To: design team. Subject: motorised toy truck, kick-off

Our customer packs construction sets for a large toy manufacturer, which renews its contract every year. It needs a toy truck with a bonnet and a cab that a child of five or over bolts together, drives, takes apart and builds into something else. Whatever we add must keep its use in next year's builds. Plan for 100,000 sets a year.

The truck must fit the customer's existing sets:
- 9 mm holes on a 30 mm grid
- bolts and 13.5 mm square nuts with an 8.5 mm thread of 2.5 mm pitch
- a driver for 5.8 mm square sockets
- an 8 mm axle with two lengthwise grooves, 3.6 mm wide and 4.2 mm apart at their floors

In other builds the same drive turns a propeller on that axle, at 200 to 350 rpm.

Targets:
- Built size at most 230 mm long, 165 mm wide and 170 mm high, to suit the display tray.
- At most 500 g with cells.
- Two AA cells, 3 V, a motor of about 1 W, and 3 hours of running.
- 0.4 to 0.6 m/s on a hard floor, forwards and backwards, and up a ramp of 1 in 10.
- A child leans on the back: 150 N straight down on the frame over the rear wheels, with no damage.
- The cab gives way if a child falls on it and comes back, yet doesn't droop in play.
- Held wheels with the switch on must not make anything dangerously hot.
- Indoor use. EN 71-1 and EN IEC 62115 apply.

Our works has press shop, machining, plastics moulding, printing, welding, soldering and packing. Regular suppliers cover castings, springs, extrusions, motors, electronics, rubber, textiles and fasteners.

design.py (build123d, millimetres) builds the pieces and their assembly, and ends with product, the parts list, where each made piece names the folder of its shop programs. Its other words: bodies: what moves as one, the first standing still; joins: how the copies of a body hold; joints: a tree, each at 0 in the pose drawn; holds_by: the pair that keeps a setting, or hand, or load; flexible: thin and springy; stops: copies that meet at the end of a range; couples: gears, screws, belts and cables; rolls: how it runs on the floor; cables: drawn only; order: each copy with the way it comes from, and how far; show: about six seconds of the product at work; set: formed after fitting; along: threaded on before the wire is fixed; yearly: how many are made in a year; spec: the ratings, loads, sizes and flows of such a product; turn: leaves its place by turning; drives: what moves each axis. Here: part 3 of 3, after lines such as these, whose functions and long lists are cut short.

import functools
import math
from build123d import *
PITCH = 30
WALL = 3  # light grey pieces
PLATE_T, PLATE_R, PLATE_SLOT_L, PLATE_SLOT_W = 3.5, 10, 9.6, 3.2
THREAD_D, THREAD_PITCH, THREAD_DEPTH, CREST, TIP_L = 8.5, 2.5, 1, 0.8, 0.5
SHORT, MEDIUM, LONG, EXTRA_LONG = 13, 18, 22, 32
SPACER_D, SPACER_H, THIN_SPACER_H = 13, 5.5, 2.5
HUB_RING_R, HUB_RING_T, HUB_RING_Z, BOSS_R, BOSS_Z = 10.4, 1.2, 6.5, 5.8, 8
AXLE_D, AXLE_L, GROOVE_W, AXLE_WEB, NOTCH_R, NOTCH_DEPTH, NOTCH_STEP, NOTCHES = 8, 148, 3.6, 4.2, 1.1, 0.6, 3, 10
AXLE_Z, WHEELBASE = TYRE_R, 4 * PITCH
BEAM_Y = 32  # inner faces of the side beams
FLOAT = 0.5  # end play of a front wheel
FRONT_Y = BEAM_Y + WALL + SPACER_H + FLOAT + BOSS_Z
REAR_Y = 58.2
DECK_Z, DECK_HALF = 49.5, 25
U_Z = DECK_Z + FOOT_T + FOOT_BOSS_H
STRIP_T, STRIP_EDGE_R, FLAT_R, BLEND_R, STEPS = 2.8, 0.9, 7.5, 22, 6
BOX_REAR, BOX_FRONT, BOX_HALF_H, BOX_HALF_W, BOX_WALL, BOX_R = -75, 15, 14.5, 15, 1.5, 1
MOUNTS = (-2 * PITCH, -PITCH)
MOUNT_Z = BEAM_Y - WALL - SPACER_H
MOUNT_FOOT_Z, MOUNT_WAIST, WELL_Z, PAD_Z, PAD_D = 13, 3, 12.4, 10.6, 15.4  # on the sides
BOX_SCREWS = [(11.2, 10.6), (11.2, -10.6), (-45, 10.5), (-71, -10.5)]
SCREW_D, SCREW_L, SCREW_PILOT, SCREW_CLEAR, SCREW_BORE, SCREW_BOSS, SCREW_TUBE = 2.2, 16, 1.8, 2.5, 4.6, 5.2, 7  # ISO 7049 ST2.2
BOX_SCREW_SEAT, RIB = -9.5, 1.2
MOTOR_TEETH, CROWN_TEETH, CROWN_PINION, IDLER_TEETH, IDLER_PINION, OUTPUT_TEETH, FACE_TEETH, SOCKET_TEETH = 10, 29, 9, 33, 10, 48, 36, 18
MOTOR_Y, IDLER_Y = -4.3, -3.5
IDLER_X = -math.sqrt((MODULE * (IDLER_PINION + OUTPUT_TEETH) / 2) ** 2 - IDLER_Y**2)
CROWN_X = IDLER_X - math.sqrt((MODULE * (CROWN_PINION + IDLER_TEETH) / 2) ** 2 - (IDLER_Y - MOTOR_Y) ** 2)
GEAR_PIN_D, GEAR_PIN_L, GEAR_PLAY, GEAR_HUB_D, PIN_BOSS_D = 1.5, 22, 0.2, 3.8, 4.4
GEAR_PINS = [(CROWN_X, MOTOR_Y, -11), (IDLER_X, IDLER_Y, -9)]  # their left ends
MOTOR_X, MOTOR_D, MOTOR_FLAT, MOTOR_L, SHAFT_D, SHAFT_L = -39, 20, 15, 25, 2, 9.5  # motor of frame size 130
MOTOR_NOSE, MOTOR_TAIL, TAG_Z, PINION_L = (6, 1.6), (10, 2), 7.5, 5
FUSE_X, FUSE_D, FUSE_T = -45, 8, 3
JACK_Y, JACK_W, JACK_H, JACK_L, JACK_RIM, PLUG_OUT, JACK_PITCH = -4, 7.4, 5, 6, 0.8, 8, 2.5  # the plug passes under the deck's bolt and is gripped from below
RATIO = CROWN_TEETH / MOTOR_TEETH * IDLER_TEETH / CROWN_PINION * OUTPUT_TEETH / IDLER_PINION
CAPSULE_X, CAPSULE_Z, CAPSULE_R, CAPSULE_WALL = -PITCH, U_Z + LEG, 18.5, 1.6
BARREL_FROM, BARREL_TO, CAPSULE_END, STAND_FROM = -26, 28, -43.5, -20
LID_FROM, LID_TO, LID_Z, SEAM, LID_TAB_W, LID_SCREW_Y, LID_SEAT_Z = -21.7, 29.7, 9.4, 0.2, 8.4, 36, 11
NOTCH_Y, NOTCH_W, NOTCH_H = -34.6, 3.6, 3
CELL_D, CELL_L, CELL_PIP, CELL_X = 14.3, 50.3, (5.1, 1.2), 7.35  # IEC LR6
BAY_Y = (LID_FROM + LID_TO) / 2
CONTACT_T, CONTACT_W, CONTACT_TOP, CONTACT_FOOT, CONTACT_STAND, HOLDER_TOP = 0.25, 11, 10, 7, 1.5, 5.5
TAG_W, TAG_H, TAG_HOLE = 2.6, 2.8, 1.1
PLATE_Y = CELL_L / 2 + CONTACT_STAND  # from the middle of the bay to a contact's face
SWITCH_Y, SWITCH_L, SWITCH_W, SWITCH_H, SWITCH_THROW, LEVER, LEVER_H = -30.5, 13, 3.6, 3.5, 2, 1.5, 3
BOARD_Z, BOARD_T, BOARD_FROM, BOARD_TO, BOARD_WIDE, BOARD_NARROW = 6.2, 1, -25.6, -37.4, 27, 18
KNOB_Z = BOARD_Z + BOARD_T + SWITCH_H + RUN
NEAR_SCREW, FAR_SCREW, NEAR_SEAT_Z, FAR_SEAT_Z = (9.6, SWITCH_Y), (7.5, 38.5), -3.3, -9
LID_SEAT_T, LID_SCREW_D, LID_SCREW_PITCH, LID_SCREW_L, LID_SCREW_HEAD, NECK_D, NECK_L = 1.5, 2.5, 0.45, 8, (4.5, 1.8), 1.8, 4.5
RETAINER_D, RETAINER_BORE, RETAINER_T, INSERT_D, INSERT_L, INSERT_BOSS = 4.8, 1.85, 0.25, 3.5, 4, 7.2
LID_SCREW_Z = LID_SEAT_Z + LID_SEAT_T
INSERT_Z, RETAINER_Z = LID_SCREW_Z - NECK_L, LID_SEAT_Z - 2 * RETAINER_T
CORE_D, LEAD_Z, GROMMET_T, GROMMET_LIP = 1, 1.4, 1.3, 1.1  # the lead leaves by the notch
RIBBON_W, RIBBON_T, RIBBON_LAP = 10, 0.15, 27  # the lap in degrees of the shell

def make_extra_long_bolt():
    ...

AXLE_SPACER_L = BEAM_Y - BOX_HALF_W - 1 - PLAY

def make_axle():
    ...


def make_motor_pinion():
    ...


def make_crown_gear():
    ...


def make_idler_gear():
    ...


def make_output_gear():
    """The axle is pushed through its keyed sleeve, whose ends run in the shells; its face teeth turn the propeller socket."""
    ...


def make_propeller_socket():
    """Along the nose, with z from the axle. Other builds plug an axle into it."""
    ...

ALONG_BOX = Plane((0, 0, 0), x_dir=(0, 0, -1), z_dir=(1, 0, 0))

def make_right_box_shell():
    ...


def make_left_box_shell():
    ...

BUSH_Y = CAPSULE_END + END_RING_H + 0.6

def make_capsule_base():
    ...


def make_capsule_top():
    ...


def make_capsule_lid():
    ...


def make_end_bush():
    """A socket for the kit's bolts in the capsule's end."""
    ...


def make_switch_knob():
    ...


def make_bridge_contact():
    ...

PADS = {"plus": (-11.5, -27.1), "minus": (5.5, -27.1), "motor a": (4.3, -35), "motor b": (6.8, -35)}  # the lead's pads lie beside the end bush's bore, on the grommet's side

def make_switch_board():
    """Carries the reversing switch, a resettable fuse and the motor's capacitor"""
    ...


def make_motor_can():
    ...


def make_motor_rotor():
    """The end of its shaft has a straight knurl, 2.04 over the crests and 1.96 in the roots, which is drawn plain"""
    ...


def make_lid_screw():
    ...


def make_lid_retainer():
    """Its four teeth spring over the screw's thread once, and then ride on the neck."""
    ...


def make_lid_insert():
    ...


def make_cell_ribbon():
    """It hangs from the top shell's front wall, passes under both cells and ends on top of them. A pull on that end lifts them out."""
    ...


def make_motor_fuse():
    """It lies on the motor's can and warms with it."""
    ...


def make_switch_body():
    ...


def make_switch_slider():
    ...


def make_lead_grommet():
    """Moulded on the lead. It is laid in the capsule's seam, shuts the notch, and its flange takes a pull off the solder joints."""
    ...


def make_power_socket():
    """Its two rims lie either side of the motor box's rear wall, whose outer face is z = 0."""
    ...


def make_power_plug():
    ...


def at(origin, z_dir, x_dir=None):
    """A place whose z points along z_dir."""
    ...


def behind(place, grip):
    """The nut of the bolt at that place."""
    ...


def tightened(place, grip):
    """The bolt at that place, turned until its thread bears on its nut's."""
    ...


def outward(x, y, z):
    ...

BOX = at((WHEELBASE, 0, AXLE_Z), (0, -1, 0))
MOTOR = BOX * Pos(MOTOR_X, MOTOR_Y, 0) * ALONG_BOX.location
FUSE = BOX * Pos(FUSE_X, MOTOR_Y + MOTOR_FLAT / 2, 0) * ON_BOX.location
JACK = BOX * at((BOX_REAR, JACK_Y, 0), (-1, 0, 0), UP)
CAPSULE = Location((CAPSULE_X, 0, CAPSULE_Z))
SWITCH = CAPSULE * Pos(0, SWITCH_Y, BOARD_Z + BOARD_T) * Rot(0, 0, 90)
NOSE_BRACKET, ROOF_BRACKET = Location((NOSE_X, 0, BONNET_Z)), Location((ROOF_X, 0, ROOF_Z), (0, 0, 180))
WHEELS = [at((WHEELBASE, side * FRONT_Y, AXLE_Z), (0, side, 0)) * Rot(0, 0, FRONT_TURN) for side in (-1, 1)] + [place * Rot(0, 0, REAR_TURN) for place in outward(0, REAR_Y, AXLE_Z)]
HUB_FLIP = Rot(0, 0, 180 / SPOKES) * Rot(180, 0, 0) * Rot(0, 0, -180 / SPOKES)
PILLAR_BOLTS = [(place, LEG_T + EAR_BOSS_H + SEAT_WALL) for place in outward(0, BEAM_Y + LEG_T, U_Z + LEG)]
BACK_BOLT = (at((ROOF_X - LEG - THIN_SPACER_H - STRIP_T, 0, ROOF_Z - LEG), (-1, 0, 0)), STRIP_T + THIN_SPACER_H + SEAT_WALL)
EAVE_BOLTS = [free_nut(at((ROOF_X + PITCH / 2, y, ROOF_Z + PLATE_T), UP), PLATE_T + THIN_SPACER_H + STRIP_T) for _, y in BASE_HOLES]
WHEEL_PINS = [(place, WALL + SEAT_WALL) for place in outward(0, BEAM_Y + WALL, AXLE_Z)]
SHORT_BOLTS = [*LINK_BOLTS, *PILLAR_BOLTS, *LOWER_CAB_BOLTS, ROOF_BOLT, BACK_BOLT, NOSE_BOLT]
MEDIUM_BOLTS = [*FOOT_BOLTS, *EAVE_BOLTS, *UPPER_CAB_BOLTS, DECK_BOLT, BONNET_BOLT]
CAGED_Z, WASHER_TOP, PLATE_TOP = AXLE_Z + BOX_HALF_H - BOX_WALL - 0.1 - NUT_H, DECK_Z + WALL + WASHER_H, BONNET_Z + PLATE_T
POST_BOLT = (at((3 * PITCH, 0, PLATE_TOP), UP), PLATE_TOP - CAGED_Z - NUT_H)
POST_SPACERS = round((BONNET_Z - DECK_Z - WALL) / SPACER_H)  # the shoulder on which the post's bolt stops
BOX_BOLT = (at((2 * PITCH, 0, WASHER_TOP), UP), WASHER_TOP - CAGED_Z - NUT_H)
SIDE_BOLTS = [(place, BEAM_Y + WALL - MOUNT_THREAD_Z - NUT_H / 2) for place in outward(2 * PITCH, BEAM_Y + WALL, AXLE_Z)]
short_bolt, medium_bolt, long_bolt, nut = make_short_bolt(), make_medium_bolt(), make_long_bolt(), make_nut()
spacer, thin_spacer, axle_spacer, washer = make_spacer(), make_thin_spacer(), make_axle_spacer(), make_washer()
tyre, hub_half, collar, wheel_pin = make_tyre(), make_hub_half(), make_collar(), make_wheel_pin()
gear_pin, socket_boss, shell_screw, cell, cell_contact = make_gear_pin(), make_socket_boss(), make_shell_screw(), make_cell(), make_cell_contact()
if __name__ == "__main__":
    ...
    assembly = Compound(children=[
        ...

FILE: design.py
        tightened(*POST_BOLT) * make_extra_long_bolt(),  # Extra long bolt-1
        *[behind(*fixing) * nut for fixing in SHORT_BOLTS + MEDIUM_BOLTS + WHEEL_PINS],  # Nut
        *[Location((WHEELBASE + x, 0, CAGED_Z)) * nut for x in MOUNTS],  # Nut
        *[place * spacer for place in outward(2 * PITCH, MOUNT_Z, AXLE_Z)],  # Spacer
        *[place * spacer for place in outward(WHEELBASE, BEAM_Y + WALL + FLOAT / 2, AXLE_Z)],  # Spacer
        *[Location((3 * PITCH, 0, DECK_Z + WALL + k * SPACER_H)) * spacer for k in range(POST_SPACERS)],  # Spacer
        *[place * axle_spacer for place in outward(WHEELBASE, BEAM_Y - AXLE_SPACER_L, AXLE_Z)],  # Axle spacer
        *[place * Pos(0, 0, -PLATE_T - THIN_SPACER_H) * thin_spacer for place, _ in EAVE_BOLTS],  # Thin spacer
        BACK_BOLT[0] * Pos(0, 0, -STRIP_T - THIN_SPACER_H) * thin_spacer,  # Thin spacer-3
        Location((2 * PITCH, 0, DECK_Z + WALL)) * washer,  # Washer-1
        NOSE_BRACKET * washer,  # Washer-2
        *[place * tyre for place in WHEELS],  # Tyre
        *[place * flip * hub_half for place in WHEELS for flip in (Location(), HUB_FLIP)],  # Hub half
        BOX * make_axle(),  # Axle-1
        *[place * collar for place in outward(WHEELBASE, FRONT_Y + BOSS_Z, AXLE_Z)],  # Collar
        *[tightened(*fixing) * wheel_pin for fixing in WHEEL_PINS],  # Wheel pin
        BOX * make_right_box_shell(),  # Right box shell-1
        BOX * make_left_box_shell(),  # Left box shell-1
        *[BOX * at((x, y, BOX_SCREW_SEAT), (0, 0, -1)) * shell_screw for x, y in BOX_SCREWS],  # Box screw
        *[place * socket_boss for x in MOUNTS for place in outward(WHEELBASE + x, MOUNT_FOOT_Z, AXLE_Z)],  # Socket boss
        *[BOX * Pos(*foot) * gear_pin for foot in GEAR_PINS],  # Gear pin
        MOTOR * make_motor_can(),  # Motor can-1
        MOTOR * make_motor_rotor(),  # Motor rotor-1
        MOTOR * Pos(0, 0, SHAFT_L - PINION_L) * make_motor_pinion(),  # Motor pinion-1
        FUSE * make_motor_fuse(),  # Motor fuse-1
        BOX * Pos(CROWN_X, MOTOR_Y) * make_crown_gear(),  # Crown gear-1
        BOX * Pos(IDLER_X, IDLER_Y) * make_idler_gear(),  # Idler gear-1
        BOX * make_output_gear(),  # Output gear-1
        BOX * ALONG_BOX.location * make_propeller_socket(),  # Propeller socket-1
        JACK * make_power_socket(),  # Power socket-1
        JACK * make_power_plug(),  # Power plug-1
        CAPSULE * make_capsule_base(),  # Capsule base-1
        CAPSULE * make_capsule_top(),  # Capsule top-1
        CAPSULE * make_capsule_lid(),  # Capsule lid-1
        CAPSULE * at((0, BUSH_Y, 0), (0, 1, 0)) * make_end_bush(),  # End bush-1
        *[CAPSULE * at((way * x, y, z), (0, 0, -1)) * shell_screw for (x, y), z in ((NEAR_SCREW, NEAR_SEAT_Z), (FAR_SCREW, FAR_SEAT_Z)) for way in (-1, 1)],  # Capsule screw
        CAPSULE * Pos(0, LID_SCREW_Y, LID_SCREW_Z) * make_lid_screw(),  # Lid screw-1
        CAPSULE * Pos(0, LID_SCREW_Y, RETAINER_Z) * make_lid_retainer(),  # Lid retainer-1
        CAPSULE * Pos(0, LID_SCREW_Y, INSERT_Z) * make_lid_insert(),  # Lid insert-1
        CAPSULE * Pos(0, BAY_Y, 0) * make_cell_ribbon(),  # Cell ribbon-1
        *[CAPSULE * at((way * CELL_X, BAY_Y - way * CELL_L / 2, 0), (0, way, 0)) * cell for way in (-1, 1)],  # Cell
        *[CAPSULE * at((way * CELL_X, BAY_Y - PLATE_Y - CONTACT_T, 0), (0, 1, 0), (-1, 0, 0)) * cell_contact for way in (-1, 1)],  # Cell contact
        CAPSULE * at((0, BAY_Y + PLATE_Y + CONTACT_T, 0), (0, -1, 0)) * make_bridge_contact(),  # Bridge contact-1
        CAPSULE * Pos(0, 0, BOARD_Z) * make_switch_board(),  # Switch board-1
        CAPSULE * make_lead_grommet(),  # Lead grommet-1
        SWITCH * make_switch_body(),  # Switch body-1
        SWITCH * make_switch_slider(),  # Switch slider-1
        CAPSULE * Pos(0, SWITCH_Y, KNOB_Z) * make_switch_knob(),  # Switch knob-1
    ])


# ================================================================ the product
GREY, DARK, SILVER, PURPLE, WHITE = "#d6d6d8 plastic", "#6c6d70 plastic", "#b2b4b8 plastic", "#6a4fd8 plastic", "#f0efe8 plastic"
GREEN, YELLOW, BLUE = "#22d040 plastic", "#f0d428 plastic", "#35aef2 plastic"
MOTOR_NAME = "brushed DC motor, frame 130, knurled shaft, 3 V 1 W, 7000 rpm under load, 1.3 A stalled"

SWITCH_NAME = "miniature slide switch, two poles, forward-off-reverse, with detent, 6 V 1.5 A"
MOTOR_RPM, MOTOR_RATED, MOTOR_STALL, GEAR_EFFICIENCY = 7000, 0.0007, 0.0033, 0.75
MOTOR_OHMS, SUPPLY_OHMS = 2.3, 1.1  # the winding; cells, fuses, switch and lead
TOP, BOTTOM, FRONT, REAR, RIGHT, LEFT = [0, 0, 1], [0, 0, -1], [1, 0, 0], [-1, 0, 0], [0, -1, 0], [0, 1, 0]
SIDES = ((1, RIGHT), (2, LEFT))


def moulded(folder, material, finish):
    return {"folder": folder, "material": material, "finish": finish}


def spot(place, *point):
    return [round(v, 2) for v in (place * Pos(*point)).position]


def put(copies, way=None, travel=40):
    return {"put": [copies] if isinstance(copies, str) else copies, **({"from": way, "travel": travel} if way else {})}


def screw_in(copy, place, travel, way=1):
    return {**put(copy, [round(way * v, 4) for v in Plane(place).z_dir], travel), "lead": THREAD_PITCH, "at": spot(place, 0, 0, 0)}


def bolt_up(kind, number, nut_way=None):
    """The nut is held behind the work, or slid into its seat that way, and the bolt is screwed into it."""
    fixings, first_nut, length = (SHORT_BOLTS, 0, SHORT) if kind == "Short" else (MEDIUM_BOLTS, len(SHORT_BOLTS), MEDIUM)
    place = fixings[number - 1][0]
    return [put(f"Nut-{first_nut + number}", nut_way or [round(-v, 4) for v in Plane(place).z_dir], 12), screw_in(f"{kind} bolt-{number}", place, length + 2)]


def wheel_copies(k):
    return [f"Tyre-{k}", f"Hub half-{2 * k - 1}", f"Hub half-{2 * k}"]


def wheel_group(k, out):
    tyre_copy, outer, inner = wheel_copies(k)
    return {"group": f"wheel {k}", "steps": [put(inner), put(tyre_copy, out, 30), put(outer, out, 30)]}


def wire(finish, *points):
    return {"d": 1, "finish": finish, "through": [["chassis", list(point), *way] for point, *way in points]}


def pad(name, z):
    return spot(CAPSULE, *PADS[name], z)


def cell_wire(way, name, finish, heading=RIGHT):
    """From a cell contact's tag, over the bulkhead, to its pad on the board."""
    tag = spot(CAPSULE, way * CELL_X, BAY_Y - PLATE_Y - CONTACT_T, CONTACT_TOP + TAG_H / 2)
    return wire(finish, (tag, heading), (pad(name, BOARD_Z + BOARD_T), BOTTOM))


def lead(way, name, finish):
    """One core of the lead: from under the board out through the grommet, down behind the deck, forward under its web, and into the plug."""
    pad_x, y, pin_y = PADS[name][0], NOTCH_Y + way * 0.55, way * JACK_PITCH / 2
    mouth = math.sqrt((CAPSULE_R - CAPSULE_WALL) ** 2 - (y - BARREL_FROM) ** 2)
    down = CAPSULE_X + mouth + 3.7 * CORE_D
    return wire(finish, (pad(name, BOARD_Z), BOTTOM), (spot(CAPSULE, pad_x + BOARD_Z - LEAD_Z, y, LEAD_Z), FRONT), (spot(CAPSULE, mouth + 0.4, y, LEAD_Z), FRONT),
                ((down, y, CAPSULE_Z + LEAD_Z - 3.3 * CORE_D), BOTTOM), ((down - 1, y, DECK_Z + 6), BOTTOM), ((way * 0.6 - 16, y + 10, DECK_Z - 10),), ((-8, way * 0.6 - 7, 28),),
                ((14, pin_y, 26), FRONT), (spot(JACK, -pin_y, 0, PLUG_OUT + 1), FRONT))


def in_box(finish, *points):
    """A wire through points of the motor box, each with its way in the truck's axes."""
    return wire(finish, *[(spot(BOX, *point), way) for point, way in points])


PIN_X, TAG_X, TAIL_X, OVER_Y = BOX_REAR + JACK_L - 1, MOTOR_X - MOTOR_L - 2.8, MOTOR_X - MOTOR_L - 1, MOTOR_Y + 6.9
FUSE_Y = MOTOR_Y + (MOTOR_FLAT + FUSE_T) / 2
MOTOR_WIRES = [
    in_box("black plastic", ((PIN_X, JACK_Y, -JACK_PITCH / 2), FRONT), ((TAG_X, MOTOR_Y, -4.5), LEFT), ((TAG_X, MOTOR_Y, -TAG_Z), LEFT)),
    in_box("red plastic", ((PIN_X, JACK_Y, JACK_PITCH / 2), FRONT), ((TAG_X - 0.6, JACK_Y + 3, 5), [0, -0.7, 0.7]), ((TAIL_X, OVER_Y, 8.2), FRONT),
           ((FUSE_X - 8, OVER_Y, 8.2), FRONT), ((FUSE_X - 2, FUSE_Y, FUSE_D / 2 - 0.5), LEFT)),
    in_box("red plastic", ((FUSE_X + 2, FUSE_Y, FUSE_D / 2 - 0.5), RIGHT), ((FUSE_X - 5, OVER_Y + 0.2, 9.4), REAR), ((TAIL_X + 0.5, OVER_Y + 0.1, 9.4), REAR),
           ((TAG_X - 1, MOTOR_Y + 3.5, 9), BOTTOM), ((TAG_X, MOTOR_Y + 1, TAG_Z), BOTTOM))]

product = {
    "name": "Bolt-together toy truck with motor",
    "yearly": 100000,
    "pieces": {
        "Deck": moulded("deck", "ABS", GREY),
        "Side beam": moulded("side_beam", "ABS", GREY),
        "Centre beam": moulded("centre_beam", "ABS", GREY),
        "Link": moulded("link", "ABS", GREY),
        "U bracket": moulded("u_bracket", "ABS", GREY),
        "Cab bracket": moulded("cab_bracket", "ABS", GREY),
        "Nose bracket": moulded("angle_bracket", "ABS", GREY),
        "Roof bracket": moulded("angle_bracket", "ABS", DARK),
        "Roof plate": moulded("roof_plate", "ABS", PURPLE),
        "Triangle plate": moulded("triangle_plate", "ABS", PURPLE),
        "Right cab strip": moulded("right_cab_strip", "LDPE", GREEN),
        "Left cab strip": moulded("left_cab_strip", "LDPE", GREEN),
        "Pillar strip": moulded("pillar_strip", "LDPE", YELLOW),
        "Bonnet strip": moulded("bonnet_strip", "LDPE", YELLOW),
        "Short bolt": moulded("short_bolt", "ABS", DARK),
        "Medium bolt": moulded("medium_bolt", "ABS", DARK),
        "Long bolt": moulded("long_bolt", "ABS", DARK),
        "Extra long bolt": moulded("extra_long_bolt", "ABS", DARK),
        "Nut": moulded("nut", "ABS", DARK),
        "Spacer": moulded("spacer", "ABS", DARK),
        "Thin spacer": moulded("thin_spacer", "ABS", DARK),
        "Axle spacer": moulded("axle_spacer", "ABS", DARK),
        "Washer": moulded("washer", "ABS", GREY),
        "Tyre": moulded("tyre", "TPE", BLUE),
        "Hub half": moulded("hub_half", "ABS", GREY),
        "Axle": moulded("axle", "acetal (POM)", DARK),
        "Collar": moulded("collar", "acetal (POM)", GREY),
        "Wheel pin": moulded("wheel_pin", "acetal (POM)", DARK),
        "Right box shell": moulded("right_box_shell", "ABS", SILVER),
        "Left box shell": moulded("left_box_shell", "ABS", SILVER),
        "Socket boss": {**moulded("socket_boss", "ABS", SILVER), "set": True},  # drawn as welded, with its energy director melted down
        "Motor pinion": moulded("motor_pinion", "acetal (POM)", WHITE),
        "Crown gear": moulded("crown_gear", "PA6", WHITE),
        "Idler gear": moulded("idler_gear", "acetal (POM)", WHITE),
        "Output gear": moulded("output_gear", "PA6", WHITE),
        "Propeller socket": moulded("propeller_socket", "acetal (POM)", WHITE),
        "Capsule base": moulded("capsule_base", "ABS", SILVER),
        "Capsule top": moulded("capsule_top", "ABS", SILVER),
        "Capsule lid": moulded("capsule_lid", "ABS", SILVER),
        "End bush": moulded("end_bush", "ABS", "#303134 plastic"),
        "Switch knob": moulded("switch_knob", "ABS", SILVER),
        "Cell contact": {"folder": "cell_contact", "material": "spring steel", "finish": "nickel", "flexible": True},
        "Bridge contact": {"folder": "bridge_contact", "material": "spring steel", "finish": "nickel", "flexible": True},
        "Switch board": {"folder": "switch_board", "material": "FR4", "finish": "#1f7a3a plastic"},
        "Box screw": {"bought": f"TAPPING {SCREW_D}x{SCREW_L}"},
        "Capsule screw": {"bought": f"TAPPING {SCREW_D}x{SCREW_L}"},
        "Lid screw": {"bought": f"captive screw M{LID_SCREW_D} x {LID_SCREW_L} with waisted shank, cross recess", "material": "steel", "finish": "zinc steel", "grams": 0.4,
                      "threads": [{"male": True, "d": LID_SCREW_D, "pitch": LID_SCREW_PITCH, "from": [0, 0, -NECK_L], "to": [0, 0, -LID_SCREW_L]}]},
        "Lid retainer": {"bought": f"toothed push-on retaining washer for M{LID_SCREW_D}", "material": "spring steel", "finish": "zinc steel", "grams": 0.03, "flexible": True},
        "Lid insert": {"bought": f"INSERT M{LID_SCREW_D}x{INSERT_L}"},
        "Cell ribbon": {"bought": f"polyester ribbon {RIBBON_W} mm, hot cut", "material": "fabric", "finish": "black plastic", "grams": 0.1, "flexible": True},
        "Motor fuse": {"bought": "epoxy-coated resettable fuse (PTC), holds 0.5 A, trips at 1 A at 20 C and at 0.6 A at 65 C", "material": "resin", "finish": "#d8a830 plastic", "grams": 0.3},
        "Gear pin": {"bought": f"ground steel gear shaft {GEAR_PIN_D} x {GEAR_PIN_L}", "material": "steel", "finish": "steel", "grams": 0.4},
        "Cell": {"bought": "CELL AA", "grams": 23},
        "Motor can": {"bought": MOTOR_NAME, "material": "steel", "finish": "zinc steel", "grams": 11},
        "Motor rotor": {"bought": MOTOR_NAME, "material": "steel", "finish": "steel", "grams": 6},
        "Switch body": {"bought": SWITCH_NAME, "material": "steel", "finish": "nickel", "grams": 0.4},
        "Switch slider": {"bought": SWITCH_NAME, "material": "PA6", "finish": "black plastic", "grams": 0.05},
        "Lead grommet": {"bought": "moulded-on strain relief of the two-core lead", "material": "PVC", "finish": "black plastic", "grams": 0.1},
        "Power socket": {"bought": "keyed two-pin panel socket, 2.5 mm pitch, 3 A", "material": "PA6", "finish": GREY, "grams": 0.3},
        "Power plug": {"bought": "keyed two-pin plug, 2.5 mm pitch, 3 A", "material": "PA6", "finish": GREY, "grams": 0.3},
    },
    "bodies": {
        "chassis": ["Deck-1"],
        "front axle": ["Axle-1", "Output gear-1", "Collar-1", "Collar-2", *wheel_copies(1), *wheel_copies(2)],
        "right rear wheel": wheel_copies(3),
        "left rear wheel": wheel_copies(4),
        "idler": ["Idler gear-1"],
        "crown": ["Crown gear-1"],
        "rotor": ["Motor rotor-1", "Motor pinion-1"],
        "propeller socket": ["Propeller socket-1"],
        "slider": ["Switch slider-1", "Switch knob-1"],
    },
    "joins": [
        *[[*wheel_copies(k)[1:], "glue"] for k in (1, 2, 3, 4)],  # solvent cement on the pegs and the faces round them
        *[[f"Collar-{k}", "Axle-1", "snap"] for k in (1, 2)],
        # the barbs spring through the bore of both hub halves and catch behind the outer one; the wheel still turns on its pin
        *[[wheel_copies(k + 2)[1], f"Wheel pin-{k}", "snap"] for k in (1, 2)],
        ["Motor pinion-1", "Motor rotor-1", "press"],
        ["Motor fuse-1", "Motor can-1", "glue"],  # heat-conducting silicone
        *[[f"Gear pin-{k}", "Left box shell-1", "press"] for k in (1, 2)],
        *[[f"Socket boss-{k}", "Right box shell-1" if k % 2 else "Left box shell-1", "weld"] for k in (1, 2, 3, 4)],  # ultrasonic, on an energy director
        ["Lid insert-1", "Capsule base-1", "press"],  # set hot
        ["Cell ribbon-1", "Capsule top-1", "glue"],
        ["Switch knob-1", "Switch slider-1", "press"],
        ["Switch body-1", "Switch board-1", "solder"],
        ["Power plug-1", "Power socket-1", "press"],  # a plug that its contacts' springs hold, and that is pulled by hand
    ],
    "joints": [
        {"name": "front axle", "type": "hinge", "on": "chassis", "moves": "front axle", "at": [WHEELBASE, 0, AXLE_Z], "axis": LEFT},
        {"name": "right rear wheel", "type": "hinge", "on": "chassis", "moves": "right rear wheel", "at": [0, -REAR_Y, AXLE_Z], "axis": LEFT},
        {"name": "left rear wheel", "type": "hinge", "on": "chassis", "moves": "left rear wheel", "at": [0, REAR_Y, AXLE_Z], "axis": LEFT},
        {"name": "idler", "type": "hinge", "on": "chassis", "moves": "idler", "at": [WHEELBASE + IDLER_X, 0, AXLE_Z + IDLER_Y], "axis": LEFT},
        {"name": "crown", "type": "hinge", "on": "chassis", "moves": "crown", "at": [WHEELBASE + CROWN_X, 0, AXLE_Z + MOTOR_Y], "axis": LEFT},
        {"name": "rotor", "type": "hinge", "on": "chassis", "moves": "rotor", "at": spot(MOTOR, 0, 0, 0), "axis": FRONT},
        {"name": "propeller socket", "type": "hinge", "on": "chassis", "moves": "propeller socket", "at": spot(BOX, BOX_FRONT, 0, 0), "axis": FRONT},
        {"name": "switch", "type": "slide", "on": "chassis", "moves": "slider", "at": spot(SWITCH, 0, 0, SWITCH_H / 2), "axis": FRONT, "range": [-SWITCH_THROW, SWITCH_THROW],
         "holds_by": ["Switch body-1", "Switch slider-1"]},
    ],
    "stops": [{"joint": "switch", "at": way * SWITCH_THROW, "between": ["Switch slider-1", "Switch body-1"]} for way in (-1, 1)],
    "couples": [
        {"follows": "idler", "drive": "front axle", "ratio": -OUTPUT_TEETH / IDLER_PINION, "between": ["Idler gear-1", "Output gear-1"]},
        {"follows": "crown", "drive": "idler", "ratio": -IDLER_TEETH / CROWN_PINION, "between": ["Crown gear-1", "Idler gear-1"]},
        {"follows": "rotor", "drive": "crown", "ratio": CROWN_TEETH / MOTOR_TEETH, "between": ["Motor pinion-1", "Crown gear-1"]},
        {"follows": "propeller socket", "drive": "front axle", "ratio": FACE_TEETH / SOCKET_TEETH, "between": ["Propeller socket-1", "Output gear-1"]},
    ],
    "drives": [{"joint": "front axle", "by": ["Motor can-1", "Motor rotor-1"], "rated": round(MOTOR_RATED * RATIO * GEAR_EFFICIENCY, 3),
                "peak": round(MOTOR_STALL * MOTOR_OHMS / (MOTOR_OHMS + SUPPLY_OHMS) * RATIO * GEAR_EFFICIENCY, 3), "speed": round(6 * MOTOR_RPM / RATIO)}],
    "rolls": {"along": FRONT, "wheels": [["front axle", "Tyre-1", "Tyre-2"], ["right rear wheel", "Tyre-3"], ["left rear wheel", "Tyre-4"]], "driven_by": "front axle"},
    # Supply: two AA cells in series through the bridge contact, 3 V; 0.35 A running, 0.9 A stalled on fresh cells.
    # Cell contacts - red and black wire - board: resettable fuse against a short (holds 1.1 A), then the two-pole switch, which reverses the motor and in its middle is the stop.
    # Board - two-core lead (0.2 mm2) with its grommet - keyed plug - socket in the motor box - the motor's fuse - the motor's tags. There is no brake, encoder or sensor.
    # The motor's fuse lies on the can and trips sooner the warmer that gets. At 45 K/W a stalled motor opens it by 65 C, whatever the cells give; under 0.6 A the can stays cooler than that.
    "cables": [cell_wire(-1, "plus", "red plastic", [-0.6, -0.8, 0]), cell_wire(1, "minus", "black plastic"), lead(-1, "motor a", "grey plastic"), lead(1, "motor b", "grey plastic"), *MOTOR_WIRES],
    # The finished lead is soldered to the board on the bench and laid in with it. The other wires are soldered before their case is closed, and the gears are greased; the order has no step for these
    "order": [
        {"group": "motor", "steps": [put(["Motor can-1", "Motor rotor-1"]), put("Motor pinion-1", FRONT, 10), put("Motor fuse-1", TOP, 10)]},
        {"group": "right shell", "steps": [put("Right box shell-1"), put(["Socket boss-1", "Socket boss-3"], RIGHT, 15)]},
        {"group": "motor box", "steps": [
            put("Left box shell-1"), put(["Socket boss-2", "Socket boss-4"], LEFT, 15), put(["Gear pin-1", "Gear pin-2"], RIGHT), put("Crown gear-1", RIGHT), put("@motor", RIGHT),
            put("Idler gear-1", RIGHT), put("Propeller socket-1", RIGHT), put("Output gear-1", RIGHT), put(["Nut-20", "Nut-21", "Power socket-1"], RIGHT), put("@right shell", RIGHT),
            put([f"Box screw-{k}" for k in (1, 2, 3, 4)], LEFT)]},
        {"group": "board", "steps": [put("Switch board-1"), put(["Switch body-1", "Switch slider-1"], TOP, 10), put("Switch knob-1", TOP, 10)]},
        {"group": "top shell", "steps": [put("Capsule top-1"), put("Cell ribbon-1", BOTTOM)]},
        {"group": "capsule", "steps": [
            put("Capsule base-1"), put(["Lid insert-1", "Cell contact-1", "Cell contact-2", "Bridge contact-1", "End bush-1"], TOP), put("@board", TOP), put("Lead grommet-1", TOP),
            put("@top shell", TOP), put([f"Capsule screw-{k}" for k in (1, 2, 3, 4)], BOTTOM)]},
        *[wheel_group(k, out) for k, out in ((1, RIGHT), (2, LEFT), (3, RIGHT), (4, LEFT))],
        {"group": "cab", "steps": [
            put("Cab bracket-1"), put("Right cab strip-1", [0, -0.7071, 0.7071]), *bolt_up("Medium", 5), put("Left cab strip-1", [0, 0.7071, 0.7071]), *bolt_up("Medium", 6),
            put("Cab bracket-2", TOP, 12), *bolt_up("Short", 5), *bolt_up("Short", 6),
            put(["Thin spacer-1", "Thin spacer-2"], TOP), put("Roof plate-1", TOP), *bolt_up("Medium", 3), *bolt_up("Medium", 4),
            put("Roof bracket-1", REAR), *bolt_up("Short", 7, BOTTOM), put("Thin spacer-3", REAR), put("Pillar strip-1", REAR, 60), *bolt_up("Short", 8, BOTTOM)]},
        {"group": "bonnet", "steps": [
            put("Nose bracket-1"), put("Washer-2", TOP), put("Bonnet strip-1", TOP), *bolt_up("Medium", 8), put("Triangle plate-2", FRONT), *bolt_up("Short", 9, BOTTOM)]},
        put("@motor box"),
        *[step for k, out in SIDES for step in (put(f"Spacer-{k}", out), put(f"Link-{k}", out), put(f"Side beam-{k}", out), screw_in(f"Long bolt-{k}", SIDE_BOLTS[k - 1][0], LONG + 2))],
        put("Deck-1", TOP),
        *[step for k, out in SIDES for step in (put(f"Nut-{17 + k}", [-v for v in out], 10), screw_in(f"Wheel pin-{k}", WHEEL_PINS[k - 1][0], SHORT + 2))],
        put("Centre beam-1", TOP), *bolt_up("Medium", 7), put("Washer-1", TOP), screw_in("Medium bolt-9", BOX_BOLT[0], MEDIUM + 2),
        put("@capsule", TOP), put("U bracket-1", TOP), *bolt_up("Medium", 1), *bolt_up("Medium", 2),
        put("Power plug-1", REAR, 20),
        *[put(f"Spacer-{5 + k}", TOP) for k in range(POST_SPACERS)], put("Triangle plate-1", TOP), screw_in("Extra long bolt-1", POST_BOLT[0], EXTRA_LONG + 2),
        put("@bonnet", TOP, 60), *bolt_up("Short", 1), *bolt_up("Short", 2),
        put(["Nut-3", "Nut-4"], TOP), put("@cab", TOP, 60), *[screw_in(f"Short bolt-{k + 2}", PILLAR_BOLTS[k - 1][0], SHORT + 2) for k in (1, 2)],
        put(["Axle spacer-1", "Axle spacer-2"], BOTTOM), put("Axle-1", RIGHT, AXLE_L),
        *[step for k, out in SIDES for step in (put(f"Spacer-{2 + k}", out), put(f"@wheel {k}", out), put(f"Collar-{k}", out, 20), put(f"@wheel {k + 2}", out))],
        # the cells go in last and are changed the same way, from behind the pillar strip
        {"put": ["Cell-2"], "path": [[0, 0, 18], [-40, 0, 0]]}, put("Cell-1", TOP), put("Lid retainer-1", TOP, 15),
        {"put": ["Capsule lid-1"], "turn": {"at": spot(CAPSULE, 0, LID_FROM, CAPSULE_R - CAPSULE_WALL), "axis": FRONT, "angle": 8}, "path": [[0, 4, 0], [0, 0, 6], [-40, 0, 0]]},
        put("Lid screw-1", TOP, 15),
    ],
    "show": [{"move": {"switch": SWITCH_THROW}, "seconds": 0.4}, {"move": {"front axle": 720}, "seconds": 2.4, "steady": True}, {"move": {"switch": -SWITCH_THROW}, "seconds": 0.5},
             {"move": {"front axle": 0}, "seconds": 2.4, "steady": True}, {"move": {"switch": 0}, "seconds": 0.3}],
    "spec": {"grams": 450, "volts": 3, "watts": 1, "run_hours": 3, "loads": [{"on": "U bracket-1", "newtons": 150, "way": BOTTOM, "at": [0, 0, U_Z + WALL]}]},
}
